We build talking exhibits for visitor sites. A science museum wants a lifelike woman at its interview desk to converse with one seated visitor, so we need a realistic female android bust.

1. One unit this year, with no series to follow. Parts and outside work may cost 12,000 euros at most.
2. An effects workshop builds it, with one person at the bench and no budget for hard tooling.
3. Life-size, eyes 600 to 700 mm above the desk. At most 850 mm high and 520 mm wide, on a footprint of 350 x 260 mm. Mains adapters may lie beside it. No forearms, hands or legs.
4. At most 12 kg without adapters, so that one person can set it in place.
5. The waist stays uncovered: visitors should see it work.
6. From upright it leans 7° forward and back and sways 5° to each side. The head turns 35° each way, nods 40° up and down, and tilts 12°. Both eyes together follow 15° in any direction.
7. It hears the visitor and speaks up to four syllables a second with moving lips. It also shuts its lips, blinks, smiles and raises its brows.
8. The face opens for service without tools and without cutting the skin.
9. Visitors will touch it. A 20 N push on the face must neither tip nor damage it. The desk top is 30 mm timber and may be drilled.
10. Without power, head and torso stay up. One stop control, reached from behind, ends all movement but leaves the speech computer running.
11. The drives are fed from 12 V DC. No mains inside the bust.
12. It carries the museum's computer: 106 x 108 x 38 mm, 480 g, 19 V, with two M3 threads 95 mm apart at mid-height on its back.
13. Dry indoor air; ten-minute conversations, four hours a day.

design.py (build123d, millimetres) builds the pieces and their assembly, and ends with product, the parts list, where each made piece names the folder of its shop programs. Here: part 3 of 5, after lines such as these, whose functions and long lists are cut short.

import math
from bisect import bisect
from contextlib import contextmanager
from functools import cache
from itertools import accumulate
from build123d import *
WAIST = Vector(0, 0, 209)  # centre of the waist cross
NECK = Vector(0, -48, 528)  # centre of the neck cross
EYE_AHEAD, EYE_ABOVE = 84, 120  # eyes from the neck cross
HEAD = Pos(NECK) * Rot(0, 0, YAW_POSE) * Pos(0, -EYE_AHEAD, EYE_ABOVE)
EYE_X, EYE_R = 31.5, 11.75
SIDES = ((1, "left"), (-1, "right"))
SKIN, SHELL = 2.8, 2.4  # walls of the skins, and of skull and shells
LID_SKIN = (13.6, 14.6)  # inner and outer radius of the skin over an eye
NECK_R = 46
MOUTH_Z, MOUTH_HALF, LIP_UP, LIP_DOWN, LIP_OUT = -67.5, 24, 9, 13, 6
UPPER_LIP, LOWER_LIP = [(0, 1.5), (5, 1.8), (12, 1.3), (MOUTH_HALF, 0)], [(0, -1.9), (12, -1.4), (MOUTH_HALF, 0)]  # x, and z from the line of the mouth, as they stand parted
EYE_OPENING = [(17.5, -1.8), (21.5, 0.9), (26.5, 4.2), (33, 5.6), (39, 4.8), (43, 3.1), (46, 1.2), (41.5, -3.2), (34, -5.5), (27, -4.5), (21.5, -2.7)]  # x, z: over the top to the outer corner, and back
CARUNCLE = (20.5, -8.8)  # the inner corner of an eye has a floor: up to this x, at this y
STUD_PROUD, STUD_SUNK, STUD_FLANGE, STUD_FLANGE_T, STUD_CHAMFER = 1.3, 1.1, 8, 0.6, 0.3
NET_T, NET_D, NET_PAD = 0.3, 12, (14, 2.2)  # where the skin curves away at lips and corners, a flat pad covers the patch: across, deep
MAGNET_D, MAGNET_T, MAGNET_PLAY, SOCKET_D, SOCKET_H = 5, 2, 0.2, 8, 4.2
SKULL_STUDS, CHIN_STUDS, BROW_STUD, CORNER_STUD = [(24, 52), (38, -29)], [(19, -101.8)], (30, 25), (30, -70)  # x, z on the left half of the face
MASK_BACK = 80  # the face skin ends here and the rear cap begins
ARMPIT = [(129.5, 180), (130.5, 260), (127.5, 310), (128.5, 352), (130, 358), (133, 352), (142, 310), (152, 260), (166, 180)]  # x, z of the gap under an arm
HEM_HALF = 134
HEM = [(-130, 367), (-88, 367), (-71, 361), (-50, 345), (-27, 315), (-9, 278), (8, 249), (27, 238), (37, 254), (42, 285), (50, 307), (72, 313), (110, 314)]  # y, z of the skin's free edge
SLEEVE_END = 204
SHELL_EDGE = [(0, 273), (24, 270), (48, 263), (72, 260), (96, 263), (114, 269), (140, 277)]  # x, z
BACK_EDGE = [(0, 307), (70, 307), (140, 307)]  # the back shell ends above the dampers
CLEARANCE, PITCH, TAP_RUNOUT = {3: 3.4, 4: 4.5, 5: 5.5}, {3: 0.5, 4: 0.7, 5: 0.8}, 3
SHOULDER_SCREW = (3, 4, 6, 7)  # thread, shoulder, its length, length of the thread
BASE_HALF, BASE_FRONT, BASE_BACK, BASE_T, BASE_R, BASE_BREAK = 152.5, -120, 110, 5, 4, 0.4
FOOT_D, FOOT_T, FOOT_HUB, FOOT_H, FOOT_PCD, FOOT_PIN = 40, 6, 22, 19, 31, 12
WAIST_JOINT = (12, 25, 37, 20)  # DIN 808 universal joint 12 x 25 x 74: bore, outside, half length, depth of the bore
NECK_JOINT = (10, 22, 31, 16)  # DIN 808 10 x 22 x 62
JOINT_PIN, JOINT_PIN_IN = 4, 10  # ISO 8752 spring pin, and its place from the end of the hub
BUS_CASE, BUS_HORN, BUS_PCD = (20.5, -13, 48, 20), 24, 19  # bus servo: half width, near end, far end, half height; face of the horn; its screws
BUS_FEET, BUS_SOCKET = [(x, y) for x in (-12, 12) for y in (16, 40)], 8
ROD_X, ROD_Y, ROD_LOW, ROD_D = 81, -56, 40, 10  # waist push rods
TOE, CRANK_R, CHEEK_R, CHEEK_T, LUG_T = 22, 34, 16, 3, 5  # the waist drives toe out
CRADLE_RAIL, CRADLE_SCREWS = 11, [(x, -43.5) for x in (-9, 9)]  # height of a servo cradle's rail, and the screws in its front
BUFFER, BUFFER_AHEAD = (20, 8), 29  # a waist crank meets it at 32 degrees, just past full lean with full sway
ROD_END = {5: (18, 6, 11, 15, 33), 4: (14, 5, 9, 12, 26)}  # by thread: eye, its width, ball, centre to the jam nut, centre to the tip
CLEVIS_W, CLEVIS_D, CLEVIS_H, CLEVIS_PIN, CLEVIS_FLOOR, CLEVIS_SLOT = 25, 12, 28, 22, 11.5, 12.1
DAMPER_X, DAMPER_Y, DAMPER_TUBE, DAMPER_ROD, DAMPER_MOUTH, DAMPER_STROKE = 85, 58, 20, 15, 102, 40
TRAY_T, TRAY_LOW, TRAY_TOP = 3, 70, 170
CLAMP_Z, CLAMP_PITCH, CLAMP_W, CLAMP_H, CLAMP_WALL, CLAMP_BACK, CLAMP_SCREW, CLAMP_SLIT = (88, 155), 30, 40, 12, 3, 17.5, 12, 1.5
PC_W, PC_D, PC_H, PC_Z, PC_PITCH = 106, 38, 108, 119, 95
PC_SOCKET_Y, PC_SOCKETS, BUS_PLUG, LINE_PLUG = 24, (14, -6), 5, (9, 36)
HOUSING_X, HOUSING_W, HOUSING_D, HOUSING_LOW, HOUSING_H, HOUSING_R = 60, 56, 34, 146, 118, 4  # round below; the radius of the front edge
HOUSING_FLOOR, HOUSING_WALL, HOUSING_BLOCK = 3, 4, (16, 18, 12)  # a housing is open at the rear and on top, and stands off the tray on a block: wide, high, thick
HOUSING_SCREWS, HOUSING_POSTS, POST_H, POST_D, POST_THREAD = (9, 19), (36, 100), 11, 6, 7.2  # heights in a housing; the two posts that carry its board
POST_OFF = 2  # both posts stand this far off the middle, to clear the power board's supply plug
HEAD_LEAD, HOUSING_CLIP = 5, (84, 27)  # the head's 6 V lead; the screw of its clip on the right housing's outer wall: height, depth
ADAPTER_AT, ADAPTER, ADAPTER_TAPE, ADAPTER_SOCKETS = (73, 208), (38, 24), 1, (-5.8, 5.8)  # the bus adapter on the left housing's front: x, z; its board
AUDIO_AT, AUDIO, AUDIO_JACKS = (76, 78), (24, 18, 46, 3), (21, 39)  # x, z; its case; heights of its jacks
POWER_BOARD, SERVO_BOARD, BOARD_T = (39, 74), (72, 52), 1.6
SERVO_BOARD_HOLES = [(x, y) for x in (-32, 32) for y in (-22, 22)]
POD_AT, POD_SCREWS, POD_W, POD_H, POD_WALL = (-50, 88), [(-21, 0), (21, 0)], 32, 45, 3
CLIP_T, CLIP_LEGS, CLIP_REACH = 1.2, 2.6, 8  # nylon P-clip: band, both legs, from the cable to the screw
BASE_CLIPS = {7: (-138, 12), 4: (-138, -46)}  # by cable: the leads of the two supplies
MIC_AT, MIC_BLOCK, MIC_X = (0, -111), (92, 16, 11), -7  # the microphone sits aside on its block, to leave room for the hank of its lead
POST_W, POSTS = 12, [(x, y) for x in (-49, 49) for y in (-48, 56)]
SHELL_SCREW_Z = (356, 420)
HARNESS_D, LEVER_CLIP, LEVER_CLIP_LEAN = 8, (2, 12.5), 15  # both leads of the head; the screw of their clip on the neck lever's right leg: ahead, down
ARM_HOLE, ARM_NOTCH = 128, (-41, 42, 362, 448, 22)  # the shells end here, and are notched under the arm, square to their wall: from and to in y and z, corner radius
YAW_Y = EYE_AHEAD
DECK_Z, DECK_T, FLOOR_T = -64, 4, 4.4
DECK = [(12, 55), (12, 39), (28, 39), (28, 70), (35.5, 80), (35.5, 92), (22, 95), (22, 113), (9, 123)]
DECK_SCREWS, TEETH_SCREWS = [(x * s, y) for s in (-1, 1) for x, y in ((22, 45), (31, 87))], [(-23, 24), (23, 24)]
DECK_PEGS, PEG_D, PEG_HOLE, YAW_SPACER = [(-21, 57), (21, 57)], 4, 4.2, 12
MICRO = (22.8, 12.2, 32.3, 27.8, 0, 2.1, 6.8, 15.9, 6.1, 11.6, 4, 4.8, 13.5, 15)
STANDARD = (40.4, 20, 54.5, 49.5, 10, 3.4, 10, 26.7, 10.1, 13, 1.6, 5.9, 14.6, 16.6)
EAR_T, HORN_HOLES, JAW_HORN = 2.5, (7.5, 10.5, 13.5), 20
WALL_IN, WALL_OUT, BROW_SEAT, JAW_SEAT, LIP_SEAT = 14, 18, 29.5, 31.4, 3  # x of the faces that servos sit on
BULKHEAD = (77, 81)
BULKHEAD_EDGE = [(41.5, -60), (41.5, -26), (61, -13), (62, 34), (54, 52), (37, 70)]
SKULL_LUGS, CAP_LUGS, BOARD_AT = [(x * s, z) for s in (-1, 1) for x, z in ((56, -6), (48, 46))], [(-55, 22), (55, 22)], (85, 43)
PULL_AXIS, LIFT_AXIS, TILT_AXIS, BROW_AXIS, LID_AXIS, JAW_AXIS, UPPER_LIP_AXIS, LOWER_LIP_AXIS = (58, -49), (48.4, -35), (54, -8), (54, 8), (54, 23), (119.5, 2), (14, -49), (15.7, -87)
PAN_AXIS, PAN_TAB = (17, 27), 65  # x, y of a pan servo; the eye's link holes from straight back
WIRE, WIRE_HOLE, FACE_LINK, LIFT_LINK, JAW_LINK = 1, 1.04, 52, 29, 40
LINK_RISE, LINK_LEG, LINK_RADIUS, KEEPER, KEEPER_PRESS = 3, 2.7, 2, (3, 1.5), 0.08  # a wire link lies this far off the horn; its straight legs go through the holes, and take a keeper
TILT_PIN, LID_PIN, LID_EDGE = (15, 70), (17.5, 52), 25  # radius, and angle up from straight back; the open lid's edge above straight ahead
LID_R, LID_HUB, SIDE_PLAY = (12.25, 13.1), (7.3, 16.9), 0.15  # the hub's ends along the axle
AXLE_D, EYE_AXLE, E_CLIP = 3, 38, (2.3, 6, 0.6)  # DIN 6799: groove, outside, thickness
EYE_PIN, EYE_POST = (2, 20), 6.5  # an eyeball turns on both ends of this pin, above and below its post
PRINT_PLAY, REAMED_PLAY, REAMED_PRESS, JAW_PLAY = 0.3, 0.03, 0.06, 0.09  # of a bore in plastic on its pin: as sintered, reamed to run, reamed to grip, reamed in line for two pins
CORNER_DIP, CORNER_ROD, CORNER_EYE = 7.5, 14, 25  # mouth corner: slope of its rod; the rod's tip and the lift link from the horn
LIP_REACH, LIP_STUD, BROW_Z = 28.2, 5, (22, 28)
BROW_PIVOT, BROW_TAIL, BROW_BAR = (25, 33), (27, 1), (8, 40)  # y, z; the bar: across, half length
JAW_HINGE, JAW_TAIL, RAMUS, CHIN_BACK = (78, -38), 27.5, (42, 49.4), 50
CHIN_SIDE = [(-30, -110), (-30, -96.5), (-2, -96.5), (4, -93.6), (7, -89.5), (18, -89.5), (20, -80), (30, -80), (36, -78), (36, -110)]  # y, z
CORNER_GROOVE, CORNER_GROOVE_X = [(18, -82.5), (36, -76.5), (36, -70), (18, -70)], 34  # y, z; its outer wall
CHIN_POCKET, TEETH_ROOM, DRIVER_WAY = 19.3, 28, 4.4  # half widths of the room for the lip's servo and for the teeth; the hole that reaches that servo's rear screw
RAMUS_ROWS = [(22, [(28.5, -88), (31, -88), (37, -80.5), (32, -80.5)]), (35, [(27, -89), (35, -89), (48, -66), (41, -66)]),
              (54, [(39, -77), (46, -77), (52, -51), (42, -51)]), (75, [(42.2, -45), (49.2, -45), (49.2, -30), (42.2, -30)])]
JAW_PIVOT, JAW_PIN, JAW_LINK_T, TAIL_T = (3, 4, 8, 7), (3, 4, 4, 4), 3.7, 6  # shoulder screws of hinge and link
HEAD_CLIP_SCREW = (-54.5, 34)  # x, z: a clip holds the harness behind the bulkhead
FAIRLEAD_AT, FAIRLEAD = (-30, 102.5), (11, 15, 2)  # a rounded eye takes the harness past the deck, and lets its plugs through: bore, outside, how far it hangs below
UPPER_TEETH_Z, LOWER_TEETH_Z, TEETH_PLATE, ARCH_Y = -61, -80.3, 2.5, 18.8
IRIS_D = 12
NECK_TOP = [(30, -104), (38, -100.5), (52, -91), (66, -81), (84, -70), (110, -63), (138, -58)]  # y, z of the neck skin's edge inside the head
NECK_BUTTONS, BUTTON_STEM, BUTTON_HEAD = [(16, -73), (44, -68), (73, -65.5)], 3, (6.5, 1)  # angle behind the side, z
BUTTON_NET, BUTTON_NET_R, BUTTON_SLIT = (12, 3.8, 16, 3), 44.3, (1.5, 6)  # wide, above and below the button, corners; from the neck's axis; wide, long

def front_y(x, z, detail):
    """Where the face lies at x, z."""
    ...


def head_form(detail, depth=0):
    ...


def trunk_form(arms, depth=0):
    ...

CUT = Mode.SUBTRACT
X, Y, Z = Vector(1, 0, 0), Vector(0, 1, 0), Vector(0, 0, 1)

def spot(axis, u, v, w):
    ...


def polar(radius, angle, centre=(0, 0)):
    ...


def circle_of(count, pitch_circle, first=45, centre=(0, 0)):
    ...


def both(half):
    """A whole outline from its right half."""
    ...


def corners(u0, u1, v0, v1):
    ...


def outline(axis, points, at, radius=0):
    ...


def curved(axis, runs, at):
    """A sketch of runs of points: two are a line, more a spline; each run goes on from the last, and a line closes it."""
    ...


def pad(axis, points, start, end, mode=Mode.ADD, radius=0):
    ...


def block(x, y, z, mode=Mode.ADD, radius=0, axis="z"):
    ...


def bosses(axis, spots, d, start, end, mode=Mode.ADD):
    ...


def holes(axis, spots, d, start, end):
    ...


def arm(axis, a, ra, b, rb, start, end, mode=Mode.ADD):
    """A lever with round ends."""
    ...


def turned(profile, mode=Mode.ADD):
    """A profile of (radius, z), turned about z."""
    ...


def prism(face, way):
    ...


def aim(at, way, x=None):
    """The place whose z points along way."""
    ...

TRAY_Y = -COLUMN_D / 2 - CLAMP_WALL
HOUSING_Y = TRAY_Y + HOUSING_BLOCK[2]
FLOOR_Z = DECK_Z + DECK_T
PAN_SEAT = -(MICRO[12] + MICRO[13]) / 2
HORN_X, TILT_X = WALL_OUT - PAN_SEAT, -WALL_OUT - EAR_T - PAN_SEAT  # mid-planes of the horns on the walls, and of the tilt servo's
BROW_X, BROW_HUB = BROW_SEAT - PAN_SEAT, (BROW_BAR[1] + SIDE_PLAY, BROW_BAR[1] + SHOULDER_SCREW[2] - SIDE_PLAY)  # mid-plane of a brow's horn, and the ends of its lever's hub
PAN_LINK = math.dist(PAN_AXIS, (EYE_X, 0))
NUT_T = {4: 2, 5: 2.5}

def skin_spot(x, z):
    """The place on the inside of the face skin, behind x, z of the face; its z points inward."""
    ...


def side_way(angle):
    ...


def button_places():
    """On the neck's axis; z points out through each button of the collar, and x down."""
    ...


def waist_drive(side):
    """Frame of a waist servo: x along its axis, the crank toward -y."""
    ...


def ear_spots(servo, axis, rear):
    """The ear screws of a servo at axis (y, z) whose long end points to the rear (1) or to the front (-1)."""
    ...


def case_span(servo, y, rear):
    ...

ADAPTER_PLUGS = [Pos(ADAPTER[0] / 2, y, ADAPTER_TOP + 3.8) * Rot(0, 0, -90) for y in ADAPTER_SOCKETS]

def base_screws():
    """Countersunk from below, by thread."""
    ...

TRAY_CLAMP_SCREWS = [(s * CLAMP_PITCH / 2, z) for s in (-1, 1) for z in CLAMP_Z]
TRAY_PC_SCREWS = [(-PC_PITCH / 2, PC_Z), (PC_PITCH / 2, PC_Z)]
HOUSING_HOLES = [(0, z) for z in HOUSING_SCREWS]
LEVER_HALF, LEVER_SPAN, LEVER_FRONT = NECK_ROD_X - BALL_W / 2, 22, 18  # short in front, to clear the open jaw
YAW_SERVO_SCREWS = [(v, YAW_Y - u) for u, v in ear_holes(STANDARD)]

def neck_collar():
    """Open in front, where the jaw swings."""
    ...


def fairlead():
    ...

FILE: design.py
def make_servo_frame():
    top, tall = FLOOR_Z + FLOOR_T, MICRO[1] / 2 + 0.3
    wall = [(35.8, top), (35.8, -36), (39, -27), (44, -17), (42.6, -12), (42.6, 27), (BROW_PIVOT[0], BROW_PIVOT[1] - 3.5), (BROW_PIVOT[0], BROW_PIVOT[1] + 3.5), (47, 41), (BULKHEAD[0], 34), (BULKHEAD[0], top)]
    with BuildPart() as frame:
        # one side: wall, the brows' bar, brow servo's seats, jaw lug
        pad("x", wall, WALL_IN, WALL_OUT)
        bosses("x", [BROW_PIVOT], BROW_BAR[0], 0, BROW_BAR[1])
        holes("x", [BROW_PIVOT], 4, BROW_BAR[1] - SHOULDER_SCREW[3] - 1, BROW_BAR[1])
        for y, z in ear_spots(MICRO, BROW_AXIS, 1):
            block((WALL_OUT, BROW_SEAT), (y - 2.8, y + 2.8), (z - 5, z + 5))
        arm("x", JAW_HINGE, 6, (BULKHEAD[1] - 2, -30), 2, 34, RAMUS[0] - 0.3)
        for (y, z), rear, low, high in ((PULL_AXIS, -1, PULL_AXIS[1], PULL_AXIS[1]), (LIFT_AXIS, 1, LIFT_AXIS[1], LIFT_AXIS[1]), (LID_AXIS, 1, TILT_AXIS[1], LID_AXIS[1])):
            block((WALL_IN, BROW_SEAT), case_span(MICRO, y, rear), (low - tall, high + tall), CUT)
        holes("x", [p for axis, rear in ((PULL_AXIS, -1), (LIFT_AXIS, 1), (BROW_AXIS, 1), (LID_AXIS, 1)) for p in ear_spots(MICRO, axis, rear)], 1.6, WALL_IN, BROW_SEAT)
        mirror(about=Plane.YZ)
        holes("x", ear_spots(MICRO, TILT_AXIS, 1), 1.6, -WALL_OUT, -WALL_IN)
        # floor with the seat of the upper teeth and the pegs that find the deck, bulkhead, collar
        pad("z", both([(8, -3), (22, 15), (28, 22), (28, 70), (41.5, BULKHEAD[0]), (41.5, 88), *DECK[6:8], (14, 123.5), (5, 126.5)]), FLOOR_Z, top)
        pad("z", both([(8, -3), (22, 15), (28, 22), (28, 29)]), UPPER_TEETH_Z, FLOOR_Z)
        bosses("z", DECK_PEGS, PEG_D, FLOOR_Z - 2.5, FLOOR_Z)
        add([Solid.make_cone(PEG_D / 2, PEG_D / 2 - 0.6, 1, Plane((x, y, FLOOR_Z - 2.5), z_dir=-Z)) for x, y in DECK_PEGS])
        add(neck_collar())
        holes("z", [FAIRLEAD_AT], FAIRLEAD[0] + 1, FLOOR_Z, top)
        add(fairlead())
        pad("y", both(BULKHEAD_EDGE), *BULKHEAD)
        holes("z", [(0, 46)], 8, FLOOR_Z, top)  # for the lower lip's lead
        block((-13, 13), BULKHEAD, (top, 14), CUT)
        block((-24, 24), BULKHEAD, (35, 52), CUT, 5, "y")
        for s in (-1, 1):
            block(sorted((s * 32, s * 48)), BULKHEAD, (-18, 12), CUT, 5, "y")
        block((-WALL_IN, WALL_IN), (42.6, 47), (30, 34))
        holes("x", [JAW_HINGE], 4, -RAMUS[0], -34)
        holes("x", [JAW_HINGE], 4, 34, RAMUS[0])
        bosses("y", [HEAD_CLIP_SCREW], 6, BULKHEAD[0] - 4, BULKHEAD[1])
        holes("y", [HEAD_CLIP_SCREW], 2.3, BULKHEAD[0] - 4, BULKHEAD[1])
        # nose post with the eyes' axle, and the upper lip servo's wall
        pad("x", [(-3.5, top), (-3.5, 0), (3.5, 0), (6, -8), (6, -26), (28, -34), (38, -37), (38, -42.4), (2.8, -42.4), (2.8, top)], -LIP_SEAT, LIP_SEAT)
        bosses("x", [(0, 0)], 7, -LIP_SEAT, LIP_SEAT)
        holes("x", [(0, 0)], AXLE_D - REAMED_PRESS, -LIP_SEAT, LIP_SEAT)
        block((-LIP_SEAT - 4, -LIP_SEAT), (1, 38), (top, -40.5))
        block((-WALL_IN, WALL_IN), (36.2, 39), (top, -37))
        block((-LIP_SEAT - 4, -LIP_SEAT), case_span(MICRO, UPPER_LIP_AXIS[0], 1), (UPPER_LIP_AXIS[1] - tall, UPPER_LIP_AXIS[1] + tall), CUT)
        holes("x", ear_spots(MICRO, UPPER_LIP_AXIS, 1), 1.6, -LIP_SEAT - 4, -LIP_SEAT)
        # the floor comes down over the yaw servo
        block((-11, 11), (YAW_SERVO_SCREWS[-1][1] - 3.6, YAW_SERVO_SCREWS[0][1] + 3.6), (FLOOR_Z, top), CUT, 1)
        # jaw servo's wall, the board's bosses, holes
        block((JAW_SEAT - 6, JAW_SEAT), (BULKHEAD[1], 138), (JAW_AXIS[1] - 14, JAW_AXIS[1] + 14), radius=0)
        block((JAW_SEAT - 6, JAW_SEAT), case_span(STANDARD, JAW_AXIS[0], -1), (JAW_AXIS[1] - 10.3, JAW_AXIS[1] + 10.3), CUT)
        holes("x", ear_spots(STANDARD, JAW_AXIS, -1), 2.3, JAW_SEAT - 6, JAW_SEAT)
        board = [(x, BOARD_AT[1] + z) for x, z in SERVO_BOARD_HOLES]
        bosses("y", board, 5, BULKHEAD[1], BOARD_AT[0])
        holes("y", board, 1.6, BULKHEAD[0], BOARD_AT[0])
        bosses("y", CAP_LUGS, 9, BULKHEAD[0] - 3, BULKHEAD[0])
        holes("y", CAP_LUGS, 4, BULKHEAD[0] - 3, BULKHEAD[1])
        holes("y", SKULL_LUGS, CLEARANCE[3], *BULKHEAD)
        holes("z", DECK_SCREWS, 4, FLOOR_Z, top)
        holes("z", TEETH_SCREWS, 2.3, UPPER_TEETH_Z, top)
    return frame.part


def make_eye_axle():
    groove, _, thick = E_CLIP
    start = LID_HUB[1] + SIDE_PLAY
    with BuildPart() as axle:
        Cylinder(AXLE_D / 2, EYE_AXLE)
        chamfer(axle.edges().filter_by(GeomType.CIRCLE), 0.3)
        for s in (-1, 1):
            turned(corners(groove / 2, AXLE_D, s * start, s * (start + thick + 0.05)), CUT)
    return axle.part


def make_tilt_frame():
    low, pin = PAN_SEAT - 4, polar(*TILT_PIN)
    with BuildPart() as frame:
        block((0, 41), (16, 36), (low, PAN_SEAT))
        arm("x", (0, 0), 4, (17.5, PAN_SEAT - 1), 3, LIP_SEAT + SIDE_PLAY, LID_HUB[0] - SIDE_PLAY)
        pad("x", [(0, -2.2), (0, 1.8), (15, 1.8), (20, -4), (20, PAN_SEAT), (14, PAN_SEAT - 2), (12.5, -2.2)], EYE_X - 1.8, EYE_X + 1.8)
        revolve(outline("y", [(EYE_X + r, z) for z, r in both([(EYE_POST, 0), (EYE_POST, 1.4), (EYE_POST - 1, 2.3), (2, 3)])], 0), Axis((EYE_X, 0, 0), Z))
        holes("x", [(0, 0)], AXLE_D + PRINT_PLAY, EYE_X - 4, EYE_X + 4)  # the axle goes in through here
        holes("z", [(EYE_X, 0)], EYE_PIN[0] - REAMED_PRESS, -EYE_POST, EYE_POST)
        block(case_span(MICRO, PAN_AXIS[0], 1), (PAN_AXIS[1] - 6.4, PAN_AXIS[1] + 6.4), (low, PAN_SEAT), CUT)
        holes("z", ear_spots(MICRO, PAN_AXIS, 1), 1.6, low, PAN_SEAT)
        mirror(about=Plane.YZ)
        arm("x", polar(3, TILT_PIN[1]), 3.2, pin, 2.2, TILT_X - 0.75, TILT_X + 0.75)
        holes("x", [(0, 0)], AXLE_D + REAMED_PLAY, -10, 10)
        holes("x", [pin], WIRE_HOLE, TILT_X - 1, TILT_X + 1)
    return frame.part

def eye_tab(side):
    return side * HORN_HOLES[0] * math.sin(math.radians(PAN_TAB)), HORN_HOLES[0] * math.cos(math.radians(PAN_TAB))


IRIS_SEAT = -9.2


def make_eyeball():
    with BuildPart() as ball:
        Sphere(EYE_R, rotation=(90, 0, 0))
        block((-13, 13), (3, 13), (-13, 13), CUT)
        add(Solid.make_sphere(EYE_R - 1.35).rotate(Axis.X, 90) & Solid.make_box(30, 30, 30, Plane((-15, IRIS_SEAT + 1.2, -15))), mode=CUT)
        for s in (-1, 1):
            arm("z", (s * 9.3, 0), 2, eye_tab(s), 1.7, -0.75, 0.75)
            bosses("z", [(0, 0)], 5, s * (EYE_POST + SIDE_PLAY), s * 10.8)
        holes("z", [eye_tab(-1), eye_tab(1)], WIRE_HOLE, -1, 1)
        holes("z", [eye_tab(-1), eye_tab(1)], 1.6, 1, EYE_R)  # lets the drill past the rim
        holes("z", [(0, 0)], EYE_PIN[0] + REAMED_PLAY, -EYE_R - 1, EYE_R + 1)
        holes("y", [(0, 0)], IRIS_D + 0.2, -EYE_R, IRIS_SEAT)
    return ball.part


def make_iris():
    with BuildPart() as iris:
        Sphere(EYE_R, rotation=(90, 0, 0))
        bosses("y", [(0, 0)], IRIS_D, -EYE_R - 1, IRIS_SEAT, Mode.INTERSECT)
    return iris.part


def lid(side):
    """About the eye's centre; its hub runs on the axle between the tilt frame and an E-clip."""
    hub, clip = (x - EYE_X for x in LID_HUB)
    inner, outer = LID_R
    with BuildPart() as part:
        shell = curved("z", [[polar(outer, 180), polar(inner, 180)], [polar(inner, a) for a in range(180, 341, 20)], [polar(inner, 340), polar(outer, 340)], [polar(outer, a) for a in range(340, 179, -20)]], 0)
        revolve(shell.rotate(Axis.X, -LID_EDGE), -Axis.X, 110)
        revolve(outline("z", [(-22, 0), (-22, -2.5), (-10, -8.2), (-10, 0)], 0).rotate(Axis.X, -55), -Axis.X, 80)
        bosses("x", [(0, 0)], 6.4, hub, clip)
        arm("x", polar(inner, LID_PIN[1] + 10), 2.4, polar(*LID_PIN), 2, HORN_X - EYE_X - 0.75, HORN_X - EYE_X + 0.75)
        Sphere(inner + 0.02, rotation=(0, 90, 180), mode=CUT)
        holes("x", [(0, 0)], AXLE_D + REAMED_PLAY, hub, clip)
        holes("x", [(0, 0)], E_CLIP[1] + 0.8, clip, -10)
        holes("x", [polar(*LID_PIN)], WIRE_HOLE, -3, 3)
        if side < 0:
            mirror(about=Plane.YZ, mode=Mode.REPLACE)
    return part.part


def make_left_lid():
    return lid(1)


def make_right_lid():
    return lid(-1)


def magnet_holes(places):
    add([place * Solid.make_cylinder((MAGNET_D + MAGNET_PLAY) / 2, STUD_PROUD + MAGNET_T + 2, Plane.XY.offset(-2)) for place in places], mode=CUT)


def sockets(places, sunk=0):
    """For a magnet and a stud of the face skin each. In a shell the boss begins so far under the surface."""
    add([place * Solid.make_cylinder(SOCKET_D / 2, SOCKET_H - sunk, Plane.XY.offset(sunk)) for place in places])
    magnet_holes(places)


LIP_SOCKET = aim((0, -LIP_REACH, -LIP_STUD), Y)
LIP_LEVERS = {"upper lip": Pos(0, *UPPER_LIP_AXIS), "lower lip": Pos(0, *LOWER_LIP_AXIS) * Rot(0, 180, 0)}


def make_lip_lever():
    """About its servo's axis; the pad lies behind the middle of a lip and holds its stud."""
    under, top = MICRO[12] + 0.1 - LIP_SEAT, MICRO[13] + 2.4 - LIP_SEAT
    floor, tip = MICRO[13] - LIP_SEAT, (-HORN_HOLES[-1], 0)  # of the horn's pocket
    with BuildPart() as lever:
        arm("x", (0, 0), 5.2, tip, 3.4, under, top)
        block((under, top), (5.2 - LIP_REACH, -HORN_HOLES[-1]), (-2.6, 2.6))
        extrude(curved("z", [[(-top, 4.5 - LIP_REACH), (0, -LIP_REACH), (top, 4.5 - LIP_REACH)], [(top, 4.5 - LIP_REACH), (top, 7.2 - LIP_REACH)], [(top, 7.2 - LIP_REACH), (0, 2.4 - LIP_REACH), (-top, 7.2 - LIP_REACH)]], -9.2), amount=11.8, dir=Z)
        sockets([LIP_SOCKET], 1)
        arm("x", (0, 0), 3.1, tip, 1.9, under, floor, CUT)
        holes("x", [(0, 0)], 7.4, under, floor)
        holes("x", [(0, 0)], 2.2, floor, top)
    return lever.part


def brow_lever(side):
    inner, outer = BROW_HUB
    level, tab = sum(BROW_Z) / 2, (BROW_X - 0.75, BROW_X + 0.75)
    skin = [(x, front_y(x, level, 1) + SKIN * math.hypot(1, (x / 56) ** 2)) for x in (18, 26, 34, 41, outer)]
    above_tail = BROW_TAIL[0], BROW_TAIL[1] + 7
    with BuildPart() as lever:
        arm("x", BROW_PIVOT, 5.5, (skin[-1][1] + 2.5, level), 2.8, inner, outer)
        arm("x", BROW_PIVOT, 5, above_tail, 3, inner, outer)
        arm("x", above_tail, 2.8, BROW_TAIL, 2.2, *tab)
        behind = [(x, y + 2.5 + x / 12) for x, y in skin[::-1]]
        extrude(curved("z", [skin, [skin[-1], behind[0]], behind], BROW_Z[0]), amount=BROW_Z[1] - BROW_Z[0], dir=Z)
        sockets([skin_spot(*BROW_STUD)], 0.2)
        holes("x", [BROW_PIVOT], SHOULDER_SCREW[1] + REAMED_PLAY, inner, outer)
        holes("x", [BROW_TAIL], WIRE_HOLE, *tab)
        if side < 0:
            mirror(about=Plane.YZ, mode=Mode.REPLACE)
    return lever.part


def make_left_brow_lever():
    return brow_lever(1)


def make_right_brow_lever():
    return brow_lever(-1)


CORNER_START = polar(HORN_HOLES[2], -90, PULL_AXIS)


def corner_frame(side):
    """Of a corner rod: x runs forward from the horn, z outward."""
    return aim(spot("x", *CORNER_START, side * HORN_X), X * side, side_way(180 + CORNER_DIP))


def corner_socket():
    """In the middle plane of the rod's frame, so that one anchor serves both sides."""
    plane = Plane(corner_frame(1).inverse() * skin_spot(*CORNER_STUD))
    return aim((plane.origin.X, 0, plane.origin.Z), (plane.z_dir.X, 0, plane.z_dir.Z))


def make_corner_anchor():
    """In the frame of its rod. Its socket holds the stud behind a corner of the mouth."""
    start, end = CORNER_ROD - 9, corner_socket().position.X - 2.5
    with BuildPart() as anchor:
        block((start, CORNER_ROD + 1.5), (-2, 2), (-0.75, LINK_RISE))
        bosses("x", [(0, LINK_RISE)], 4, start, CORNER_ROD + 1.5)  # round, to clear the shut jaw
        pad("z", [(start, -2), (CORNER_EYE, -4), (end, -3), (end, 3), (CORNER_EYE, 4), (start, 2)], -0.75, 0.75)
        pad("y", [(CORNER_EYE + 4, -0.75), (end, -0.75), (end, -4)], -1.5, 1.5)
        sockets([corner_socket()], 0.2)
        holes("x", [(0, LINK_RISE)], WIRE + 0.2, start, CORNER_ROD)
        holes("z", [(CORNER_EYE, 0)], WIRE_HOLE, -1, 1)
    return anchor.part


def wire_path(length, legs):
    """Corners of a link with so many straight legs; the holes that it joins lie on z = 0."""
    return [(0, 0, -LINK_LEG), (0, 0, LINK_RISE), (length, 0, LINK_RISE)] + [(length, 0, -LINK_LEG)] * (legs == 2)


def make_link(length, legs=2):
    with BuildPart() as link:
        with BuildLine() as path:
            FilletPolyline(*wire_path(length, legs), radius=LINK_RADIUS)
        with BuildSketch(Plane.XY.offset(-LINK_LEG)):
            Circle(WIRE / 2)
        sweep(path=path.line)
    return link.part


def make_face_link():
    return make_link(FACE_LINK)


def make_pan_link():
    return make_link(PAN_LINK)


def make_lift_link():
    return make_link(LIFT_LINK)


def make_jaw_link():
    """A flat link on two shoulder screws."""
    with BuildPart() as link:
        arm("z", (0, 0), 6.5, (JAW_LINK, 0), 6, 0, JAW_LINK_T)
        holes("z", [(0, 0), (JAW_LINK, 0)], JAW_PIN[1] + REAMED_PLAY, 0, JAW_LINK_T)
    return link.part


STUD = [(0, -STUD_SUNK - STUD_FLANGE_T), (STUD_FLANGE / 2, -STUD_SUNK - STUD_FLANGE_T), (STUD_FLANGE / 2, -STUD_SUNK), (MAGNET_D / 2, -STUD_SUNK),
        (MAGNET_D / 2, STUD_PROUD - STUD_CHAMFER), (MAGNET_D / 2 - STUD_CHAMFER, STUD_PROUD), (0, STUD_PROUD)]


def make_skin_stud():
    """The inside of the skin is z = 0."""
    with BuildPart() as stud:
        turned(STUD)
    return stud.part


def stud_places():
    """Of the face skin's studs, by the body that holds them."""
    places = {"head": [skin_spot(*p) for p in both(SKULL_STUDS)], "jaw": [skin_spot(*p) for p in both(CHIN_STUDS)]}
    places |= {lip: [lever * LIP_SOCKET] for lip, lever in LIP_LEVERS.items()}
    for s, side in SIDES:
        places |= {f"{side} brow": [skin_spot(s * BROW_STUD[0], BROW_STUD[1])], f"{side} corner": [corner_frame(s) * corner_socket()]}
    return places


def make_stud_net():
    with BuildPart() as net:
        bosses("z", [(0, 0)], NET_D, 0, NET_T)
        holes("z", [(0, 0)], MAGNET_D, 0, NET_T)
    return net.part


def face_inserts():
    """Each stud with its net."""
    netted = make_skin_stud() + Pos(0, 0, -STUD_SUNK) * make_stud_net()
    return [place * netted for places in stud_places().values() for place in places]


def face_pads():
    wide, deep = NET_PAD
    return [place * Solid.make_cylinder(wide / 2, deep, Plane.XY.offset(-deep)) for body, (place, *_) in stud_places().items() if body.endswith(("lip", "corner"))]


def buttonhole(start, end, mode=Mode.ADD):
    wide, long = BUTTON_SLIT
    bosses("z", [(0, 0)], BUTTON_STEM, start, end, mode)
    arm("z", (0, 0), wide / 2, (long, 0), wide / 2, start, end, mode)


def make_button_net():
    """x points down."""
    wide, above, below, radius = BUTTON_NET
    with BuildPart() as net:
        block((-above, below), (-wide / 2, wide / 2), (0, NET_T), radius=radius)
        buttonhole(0, NET_T, CUT)
    return net.part


def button_net_places():
    return [HEAD * place * Pos(0, 0, BUTTON_NET_R) for place in button_places()]


def make_corner_rod():
    return make_link(CORNER_ROD, 1)


def make_tooth_arch():
    """Its plate lies on z = 0, the teeth upward."""
    with BuildPart() as arch:
        with BuildSketch():
            with Locations((0, ARCH_Y)):
                Ellipse(23, 25.8)
            with Locations((0, 48)):
                Rectangle(60, 40, mode=CUT)
            with Locations((0, 24)):
                SlotOverall(55, 9)
        extrude(amount=TEETH_PLATE)
        for angle, wide in ((11, 7.4), (31, 6.2), (49, 6.4), (67, 6.6), (84, 6)):
            for s in (-1, 1):
                u, v = polar(1, s * angle - 90)
                with BuildPart(mode=Mode.PRIVATE) as tooth:
                    Box(wide, 3 + angle / 50, 5, align=(Align.CENTER, Align.CENTER, Align.MIN))
                    fillet(tooth.edges().filter_by(Axis.Z) + tooth.edges().group_by(Axis.Z)[-1], 1)
                add(Pos(20.3 * u, ARCH_Y + 24.2 * v, TEETH_PLATE - 1) * Rot(0, 0, s * angle) * tooth.part)
        holes("z", TEETH_SCREWS, CLEARANCE[3], 0, TEETH_PLATE)
    return arch.part


# ---- Skull, shells and skin, cut from the sculpted forms
def neck_hole():
    return Solid.make_cylinder(NECK_R + 0.5, 60, Plane((0, YAW_Y, -122)))


def make_jaw():
    inner, outer = RAMUS
    tail, floor = (JAW_HINGE[0] + JAW_TAIL, JAW_HINGE[1]), LOWER_LIP_AXIS[1] - MICRO[1] / 2 - 0.3
    ears = ear_spots(MICRO, LOWER_LIP_AXIS, 1)
    with BuildPart() as jaw:
        # chin, with the pocket and wall of the lip's servo, and the seats of the teeth
        pad("x", CHIN_SIDE, -60, 60)
        block((-TEETH_ROOM, TEETH_ROOM), (-30, 40), (LOWER_TEETH_Z, -70), CUT)
        block((-CHIN_POCKET, CHIN_POCKET), (-30, 40), (floor, -70), CUT)
        block((LIP_SEAT, LIP_SEAT + 4), (3.5, 37), (-110, LOWER_TEETH_Z - 0.6))
        block((LIP_SEAT, LIP_SEAT + 4), case_span(MICRO, LOWER_LIP_AXIS[0], 1), (floor, -70), CUT)
        add(head_form(1, SKIN), mode=Mode.INTERSECT)
        for s in (-1, 1):
            loft([outline("y", [(s * x, z) for x, z in section], y, 1) for y, section in RAMUS_ROWS], ruled=True)
            bosses("x", [JAW_HINGE], 18, *sorted((s * inner, s * outer)))
        arm("x", JAW_HINGE, 8.8, tail, 5, inner, inner + TAIL_T - 0.6)
        bosses("x", [tail], 9, inner, inner + TAIL_T)
        for s in (-1, 1):
            pad("x", CORNER_GROOVE, s * TEETH_ROOM, s * CORNER_GROOVE_X, CUT)
        magnet_holes(stud_places()["jaw"])
        holes("x", ears, 1.6, LIP_SEAT, LIP_SEAT + 4)
        holes("x", [max(ears)], DRIVER_WAY, -60, -CHIN_POCKET)
        holes("z", TEETH_SCREWS, 2.3, LOWER_TEETH_Z - 9, LOWER_TEETH_Z)
        holes("x", [JAW_HINGE], JAW_PIVOT[1] + JAW_PLAY, -outer, outer)
        holes("x", [tail], 4, inner, inner + TAIL_T)
    return jaw.part


def make_face_skull():
    with BuildPart(mode=Mode.PRIVATE) as lugs:
        for x, z in SKULL_LUGS:
            arm("y", (x, z), 4.5, (math.copysign(80, x), z), 4.5, BULKHEAD[0] - 10, BULKHEAD[0])
        holes("y", SKULL_LUGS, 2.3, BULKHEAD[0] - 10, BULKHEAD[0])
    with BuildPart(mode=Mode.PRIVATE) as windows:
        for s in (-1, 1):
            pad("y", [(s * x, z) for x, z in ((9, -14), (20, -19), (50, -19), (53, 10), (51, 38), (13, 38))], -40, 22, radius=5)  # eye and brow
        pad("x", [(-40, -130), (-40, -39), (2, -39), (16, -52), (MASK_BACK + 8, -52), (MASK_BACK + 8, 120), (200, 120), (200, -130)], -90, 90)
    with BuildPart() as skull:
        add(head_form(1, SKIN).cut(*windows.solids()).cut(head_form(1, SKIN + SHELL)))
        add(lugs.part & head_form(1, SKIN + SHELL / 2))
        sockets(stud_places()["head"], SHELL / 2)
    return skull.part


def make_rear_cap():
    with BuildPart(mode=Mode.PRIVATE) as tubes:
        bosses("y", CAP_LUGS, 10, BULKHEAD[1], 170)
    with BuildPart() as cap:
        block((-90, 90), (BULKHEAD[1] - 0.5, 180), (-120, 120))
        add(head_form(0), mode=Mode.INTERSECT)
        add([head_form(0, SHELL), neck_hole()], mode=CUT)
        add(tubes.part & head_form(0, SHELL / 2))
        holes("y", CAP_LUGS, 6.6, BULKHEAD[1] + 4, 180)
        holes("y", CAP_LUGS, CLEARANCE[3], BULKHEAD[1], BULKHEAD[1] + 4)
    return cap.part


def eye_opening(side):
    """An almond, with the room for the lid behind it."""
    rim, (corner, floor) = [(side * x, z) for x, z in EYE_OPENING], CARUNCLE
    almond = prism(curved("y", [rim[:7], rim[6:] + rim[:1]], -40), Y * 44).cut(prism(outline("y", corners(-corner, corner, -10, 10), floor), Y * 20))
    return almond.fuse(Solid.make_sphere(LID_SKIN[0]).rotate(Axis.X, 90).translate((side * EYE_X, 0, 0)))


def face_openings():
    """The eyes and the parted lips."""
    upper, lower = ([(x, MOUTH_Z + z) for x, z in both(lip[::-1])] for lip in (UPPER_LIP, LOWER_LIP))
    return [eye_opening(-1), eye_opening(1), prism(curved("y", [upper[::-1], lower], -40), Y * 48)]


def make_face_skin():
    with BuildPart() as skin:
        block((-90, 90), (-60, MASK_BACK), (-120, 120))
        add(head_form(2), mode=Mode.INTERSECT)
        add(head_form(1, SKIN).cut(*face_pads()), mode=CUT)
        add([neck_hole(), *face_openings()], mode=CUT)
        add(face_inserts(), mode=CUT)
    return skin.part


SHELL_SPLIT = 5


def shell(way):
    post = max(y * way for _, y in POSTS) + POST_W / 2
    spots = [(x, z) for x in (POSTS[0][0], POSTS[-1][0]) for z in SHELL_SCREW_Z]
    with BuildPart(mode=Mode.PRIVATE) as keep:
        edge = SHELL_EDGE if way < 0 else BACK_EDGE
        edge = [(-x, z) for x, z in edge[:0:-1]] + edge
        side = [edge[-1], (140, 340), (ARM_HOLE, 355), (ARM_HOLE, 470), (62, 502), (40, 478)]
        runs = [edge] + [list(p) for p in zip(both(side), both(side)[1:])]
        extrude(curved("y", runs, SHELL_SPLIT + way * 0.1), amount=130, dir=Y * way)
        for s in (-1, 1):
            pad("x", corners(*ARM_NOTCH[:4]), s * (ARM_HOLE - 20), s * (ARM_HOLE + 20), CUT, ARM_NOTCH[4])
    with BuildPart(mode=Mode.PRIVATE) as studs:
        bosses("y", spots, 12, *sorted((way * post, way * 120)))
    with BuildPart() as part:
        add((trunk_form(False, SKIN) & keep.part).cut(trunk_form(False, SKIN + SHELL)))
        add(studs.part & trunk_form(False, SKIN + SHELL / 2))
        holes("y", spots, CLEARANCE[3], *sorted((way * post, way * 120)))
        for x, z in spots:
            holes("y", [(x, z)], 6.4, *sorted((way * (post + shell_grip(way, z)), way * 120)))
    return part.part


def shell_grip(way, z):
    """The length of boss under a shell screw's head; the two in the bare chest lie flush."""
    return 28 if way < 0 and z == SHELL_SCREW_Z[0] else 5


def make_chest_shell():
    return shell(-1)


def make_back_shell():
    return shell(1)


def armpits(wall):
    half = len(ARMPIT) // 2
    points = [(x + wall * ((k > half) - (k < half)), z + wall * (k == half)) for k, (x, z) in enumerate(ARMPIT)]
    return [prism(outline("y", [(s * x, z) for x, z in points], -100), Y * 200) for s in (-1, 1)]


def trunk_ends():
    """What lies beyond the skin's edges: under the hem, past the sleeves, above the neck."""
    hem = prism(curved("x", [HEM[:2], HEM[1:], [HEM[-1], (HEM[-1][0], 150)], [(HEM[-1][0], 150), (HEM[0][0], 150)]], -HEM_HALF), X * 2 * HEM_HALF)
    top = [(y + NECK.Y - EYE_AHEAD, z + NECK.Z + EYE_ABOVE) for y, z in NECK_TOP]
    neck = prism(curved("x", [top, [top[-1], (top[-1][0], 640)], [(top[-1][0], 640), (top[0][0], 640)]], -70), X * 140)
    return hem, Solid.make_box(560, 280, SLEEVE_END - 150, Plane((-280, -140, 150))), neck


def button_holes():
    with BuildPart(mode=Mode.PRIVATE) as hole:
        buttonhole(-4, 4)
    return [place * hole.part for place in button_net_places()]


def button_nets():
    net = make_button_net()
    return [place * net for place in button_net_places()]


def make_shoulder_skin():
    with BuildPart() as skin:
        add(trunk_form(True).cut(*armpits(0), *trunk_ends()))
        add(trunk_form(True, SKIN).cut(*armpits(SKIN)), mode=CUT)
        add(button_holes(), mode=CUT)
        add(button_nets(), mode=CUT)
    return skin.part


# ---- The build: each copy with its place, its body, and the way it comes in
# Every screw in a metal thread is set with medium threadlocker, unless it has a lock nut.
PLACES, BODIES, STEPS, JOINS, JOINTS, LOOPS, DRIVES, BENDS, SPRINGS = {}, {"base": []}, [[]], [], [], [], [], [], []
MAGNETS, STRETCHES, IN_CHIN = {}, [], []
WORLD = Location()


def point(frame, *p):
    return [round(v, 4) for v in (frame * Pos(*p)).position]


def heading(frame, way):
    return [round(v, 6) for v in (frame * Pos(way)).position - frame.position]


def copy_of(piece, place, body):
    PLACES.setdefault(piece, []).append(place)
    BODIES.setdefault(body, []).append(name := f"{piece}-{len(PLACES[piece])}")
    return name


def step(names, way=None, travel=0, frame=WORLD, **more):
    STEPS[-1].append({"put": names, **({"from": heading(frame, way), "travel": travel} if way else {}), **more})
    return names[0]


def put(piece, place, body, way=None, travel=0, frame=WORLD, **more):
    return step([copy_of(piece, frame * place, body)], way, travel, frame, **more)


def fasten(piece, spots, way, body, frame=WORLD, travel=None):
    """Screws, nuts or pins that come in along their own axis."""
    names = [copy_of(piece, frame * aim(at, way), body) for at in spots]
    step(names, way, travel or float(piece.rpartition("x")[2]) + 3, frame)
    return names


@contextmanager
def aside(name, way=None, travel=0, frame=WORLD, **more):
    STEPS.append([])
    yield
    steps = STEPS.pop()
    STEPS[-1].append({"group": name, "steps": steps})
    step(["@" + name], way, travel, frame, **more)


def join(how, first, *others):
    JOINS.extend([other, first, how] for other in others)


def stretches(how, skin, *others):
    """A skin is joined to these copies of other bodies, and stretches as they move."""
    STRETCHES.extend([skin, other, how] for other in others)


def joint(name, on, at, axis, frame=WORLD, kind="hinge", moves=None, **more):
    JOINTS.append({"name": name, "type": kind, "on": on, "moves": moves or name, "at": point(frame, at), "axis": heading(frame, axis), **more})


def loop(first, second, at, axis, frame=WORLD, **more):
    LOOPS.append({"between": [first, second], "at": point(frame, at), "axis": heading(frame, axis), **more})


def drive(name, by, stall, ratio, speed, **more):
    """A servo is rated at a third of its stall torque."""
    DRIVES.append({"joint": name, "by": by, "rated": round(stall * ratio / 3, 3), "peak": round(stall * ratio, 3), "speed": speed, **more})


def on(axis, spots, at):
    return [spot(axis, u, v, at) for u, v in spots]


def push_rod(name, piece, d, frame, length, low_body, high_body, way, travel):
    """A rod that stands on the frame's origin, with a rod end and a jam nut at each end."""
    nut = ROD_END[d][3]
    with aside(name, way, travel, frame):
        put(piece, Pos(0, 0, nut + NUT_T[d]), name, frame=frame)
        for end, body, word in ((frame, low_body, "foot"), (frame * Pos(0, 0, length) * Rot(180, 0, 0), high_body, "top")):
            with aside(f"{name} {word}", -Z, 22, end):
                step([copy_of(f"Rod end M{d}", end, name), copy_of(f"Rod end ball M{d}", end, body)])
                put(f"Thin nut M{d}", Pos(0, 0, nut), name, Z, 22, end)
    joint(name, low_body, (0, 0, 0), Z, frame, "ball")
    loop(name, high_body, (0, 0, length), Z, frame, type="ball")


def bus_servo(frame, side, body, crank):
    case = step([copy_of("Bus servo", frame, body), copy_of("Bus servo horn", frame, crank)])
    join("press", case, put("Bus plug", Pos(side * BUS_SOCKET, BUS_CASE[2], 0), body, Y, 8, frame))  # plugged in


def clevis_bolt(place, body):
    fasten("Cap screw M5x25", [(CLEVIS_W / 2, 0, CLEVIS_PIN)], X, body, place)


def cross_pin(hub, middle, way, body, shaft):
    length = hub // 4 * 4
    join("press", shaft, *fasten(f"Spring pin {JOINT_PIN}x{length}", [middle + way * (length / 2)], way, body, travel=28))


def clip_place(d, screw, out, toward):
    """Of a P-clip on a face that looks along out; from its cable, toward leads to its screw."""
    return aim(screw - toward * (d / 2 + CLIP_REACH), out, toward)


LEAD_CLIP = clip_place(HEAD_LEAD, Vector(-HOUSING_X - HOUSING_W / 2, HOUSING_Y + HOUSING_CLIP[1], HOUSING_LOW + HOUSING_CLIP[0]), -X, Y)
CONVERTER_CLIP = clip_place(HEAD_LEAD, Vector(-HOUSING_X - POST_OFF, HOUSING_Y + POST_H + 2, HOUSING_LOW + HOUSING_POSTS[0]), Y, -X)  # its 12 V lead is as thick as the head's
BUS_ADAPTER = aim(spot("y", *ADAPTER_AT, HOUSING_Y), -Y, X)
NECK_CLIP = clip_place(HARNESS_D, NECK + (-LEVER_HALF, -LEVER_CLIP[0], NECK_JOINT[2] - LEVER_CLIP[1]), -X, side_way(180 - LEVER_CLIP_LEAN))
HEAD_CLIP = clip_place(HARNESS_D, spot("y", *HEAD_CLIP_SCREW, BULKHEAD[1]), Y, -X)


def p_clip(d, place, body, screw, thread, washer):
    """Closed round its cable and screwed down."""
    at = Vector(d / 2 + CLIP_REACH, 0, CLIP_LEGS)
    put(f"P-clip {d}", WORLD, body, Z, 12, place)
    fasten(f"Washer M{thread}", [at], Z, body, place, 10)
    fasten(screw, [at + Z * washer], Z, body, place)


def universal(name, size, centre, below, above, shaft):
    with_cross = [copy_of(f"{name} fork", aim(centre, -Z, Y), below), copy_of(f"{name} cross", Pos(centre), f"{name.lower()} cross"), copy_of(f"{name} fork", Pos(centre), above)]
    step(with_cross, Z, size[3] + 3)
    cross_pin(size[1], centre - Z * (size[2] - JOINT_PIN_IN), X, below, shaft)


def upper_pin(size, centre, body, shaft):
    cross_pin(size[1], centre + Z * (size[2] - JOINT_PIN_IN), Y, body, shaft)


BUS_STALL, STANDARD_STALL, STRONG_STALL, MICRO_STALL = 6, 2.6, 0.42, 0.18  # N m
# At full travel the skin asks about 1.1 N m of the jaw, 0.7 N m of the neck's yaw, and 2 to 3 N of a brow, a lip or a corner of the mouth
# Joint torque over servo torque, where each linkage gives least
LEVERAGE = {"waist roll": 2.35, "waist pitch": 1.45, "neck roll": 1.35, "neck pitch": 1.1, "jaw": 1.35, "eye tilt": 1, "lid": 0.55, "brow": 4.2}
DAMPER_FEET = [Pos(s * DAMPER_X, DAMPER_Y, BASE_T) * Rot(0, 0, 90 - 90 * s) for s, _ in SIDES]

def build_base():
    plate = put("Base plate", WORLD, "base")
    foot = put("Column foot", Pos(0, 0, BASE_T), "base", Z, 20)
    fasten("Countersunk screw M4x10", on("z", base_screws()[4], 0), -Z, "base")
    column = put("Column", Pos(0, 0, BASE_T), "base", Z, 25)
    join("press", foot, column)
    cross_pin(FOOT_HUB, Z * (BASE_T + FOOT_PIN), X, "base", column)
    for d, at in BASE_CLIPS.items():
        p_clip(d, Pos(*at, BASE_T) * Rot(0, 0, 90), "base", "Button screw M4x8", 4, 0.8)
    for s, side in SIDES:
        frame, crank = waist_drive(s), f"{side} waist crank"
        join("glue", plate, put("Buffer", aim((0, -BUFFER_AHEAD, BASE_T - ROD_LOW), -Z), "base", Z, 15, frame))
        put("Servo cradle", WORLD, "base", Z, 30, frame)
        fasten("Washer M3", on("z", CRADLE_SCREWS, BASE_T - ROD_LOW + CRADLE_RAIL), Z, "base", frame, 10)
        fasten("Button screw M3x16", on("z", CRADLE_SCREWS, BASE_T - ROD_LOW + CRADLE_RAIL + 0.5), Z, "base", frame)
        with aside(f"{side} waist drive", Z, 50):
            bus_servo(frame, s, "base", crank)
            put("Waist crank", WORLD, crank, -Y, 45, frame)
            for way in (1, -1):
                fasten("Button screw M3x6", on("x", circle_of(4, BUS_PCD), way * (BUS_HORN + CHEEK_T)), X * way, crank, frame)
        fasten("Countersunk screw M3x25", on("z", BUS_FEET, -ROD_LOW), -Z, "base", frame)
        joint(crank, "base", (0, 0, 0), X, frame)
    for place in DAMPER_FEET:
        put("Clevis", place, "base", Z, 20)
    fasten("Countersunk screw M5x16", on("z", base_screws()[5], 0), -Z, "base")
    pod = Pos(*POD_AT, BASE_T)
    with aside("stop", Z, 30):
        box = put("Stop pod", pod, "base")
        join("press", box, *fasten("Insert M3x4", on("z", POD_SCREWS, 0), -Z, "base", pod))  # heat-set
        panel = pod * Pos(0, 0, POD_H)
        put("Stop button", panel, "base", Z, POD_H)
        put("Stop ring", panel, "base", -Z, POD_H)
    fasten("Countersunk screw M3x10", on("z", POD_SCREWS, -BASE_T), -Z, "base", pod)

    # Tray on the column, with the two housings behind it and the computer in front
    for z in CLAMP_Z:
        join("clamp", column, put("Tray clamp", Pos(0, 0, z), "base", Z, WAIST.Z - z))
        fasten("Cap screw M4x30", [(CLAMP_W / 2, CLAMP_SCREW, z)], X, "base")
    universal("Waist", WAIST_JOINT, WAIST, "base", "torso", column)
    tray = put("Tray", aim((0, TRAY_Y, 0), -Y, X), "base", -Y, 30)
    fasten("Countersunk screw M3x10", on("y", TRAY_CLAMP_SCREWS, TRAY_Y - TRAY_T), -Y, "base")
    for s, side in SIDES:
        frame = aim((s * HOUSING_X, HOUSING_Y, HOUSING_LOW), Y, -X)
        put("Housing block", Pos(0, sum(HOUSING_SCREWS) / 2, -HOUSING_BLOCK[2]), "base", Z, 20, frame)
        with aside(f"{side} housing", Y, 20):
            put("Housing", frame, "base")
            if s < 0:
                p_clip(HEAD_LEAD, LEAD_CLIP, "base", "Button screw M3x8", 3, 0.5)
            put("Power board" if s > 0 else "Converter", Pos(0 if s > 0 else POST_OFF, sum(HOUSING_POSTS) / 2, POST_H), "base", Z, 45, frame)
            fasten("Button screw M3x8", on("z", [(POST_OFF, z) for z in HOUSING_POSTS[s < 0:]], POST_H + (BOARD_T if s > 0 else 2)), Z, "base", frame)
            if s < 0:  # the converter's lower screw also holds the clip of its 12 V lead
                p_clip(HEAD_LEAD, CONVERTER_CLIP, "base", "Button screw M3x10", 3, 0.5)
        fasten("Button screw M3x18", on("z", HOUSING_HOLES, HOUSING_FLOOR), Z, "base", frame, HOUSING_D + 18)
    # Both adapters and the microphone with its block sit on foam tape
    join("glue", "Housing-1", adapter := put("Bus adapter", BUS_ADAPTER, "base", -Y, 12))
    join("press", adapter, *(put("Bus plug", place, "base", X, 8, BUS_ADAPTER) for place in ADAPTER_PLUGS))  # plugged in
    join("glue", tray, put("Audio adapter", Pos(spot("y", *AUDIO_AT, TRAY_Y - TRAY_T - AUDIO[1] / 2)), "base", -Y, 10))
    pc = put("Computer", Pos(0, TRAY_Y - TRAY_T, PC_Z), "base", -Y, 20)
    fasten("Button screw M3x8", on("y", TRAY_PC_SCREWS, TRAY_Y), Y, "base")
    for s, _ in SIDES:
        for piece, z in zip(("USB plug", "Black plug"), PC_SOCKETS):
            join("press", pc, put(piece, aim((s * PC_W / 2, TRAY_Y - TRAY_T - PC_SOCKET_Y, PC_Z + z), Z, X * s), "base", X * s, 12))  # plugged in
    wood = put("Microphone block", Pos(*MIC_AT, BASE_T), "base", Z, 15)
    join("glue", wood, plate, put("Microphone", Pos(MIC_X, MIC_AT[1], BASE_T + MIC_BLOCK[2]), "base", Z, 15))
    joint("waist roll", "base", WAIST, Y, moves="waist cross", range=[-6, 6])
    joint("waist pitch", "waist cross", WAIST, X, moves="torso", range=[-8, 8])
    # Both servos act in either axis, together for pitch and against each other for roll; each axis names one of them
    drive("waist roll", ["Bus servo-1", "Bus servo horn-1"], 2 * BUS_STALL, LEVERAGE["waist roll"], 60, **{"with": "waist pitch"})
    drive("waist pitch", ["Bus servo-2", "Bus servo horn-2"], 2 * BUS_STALL, LEVERAGE["waist pitch"], 80, **{"with": "waist roll"})
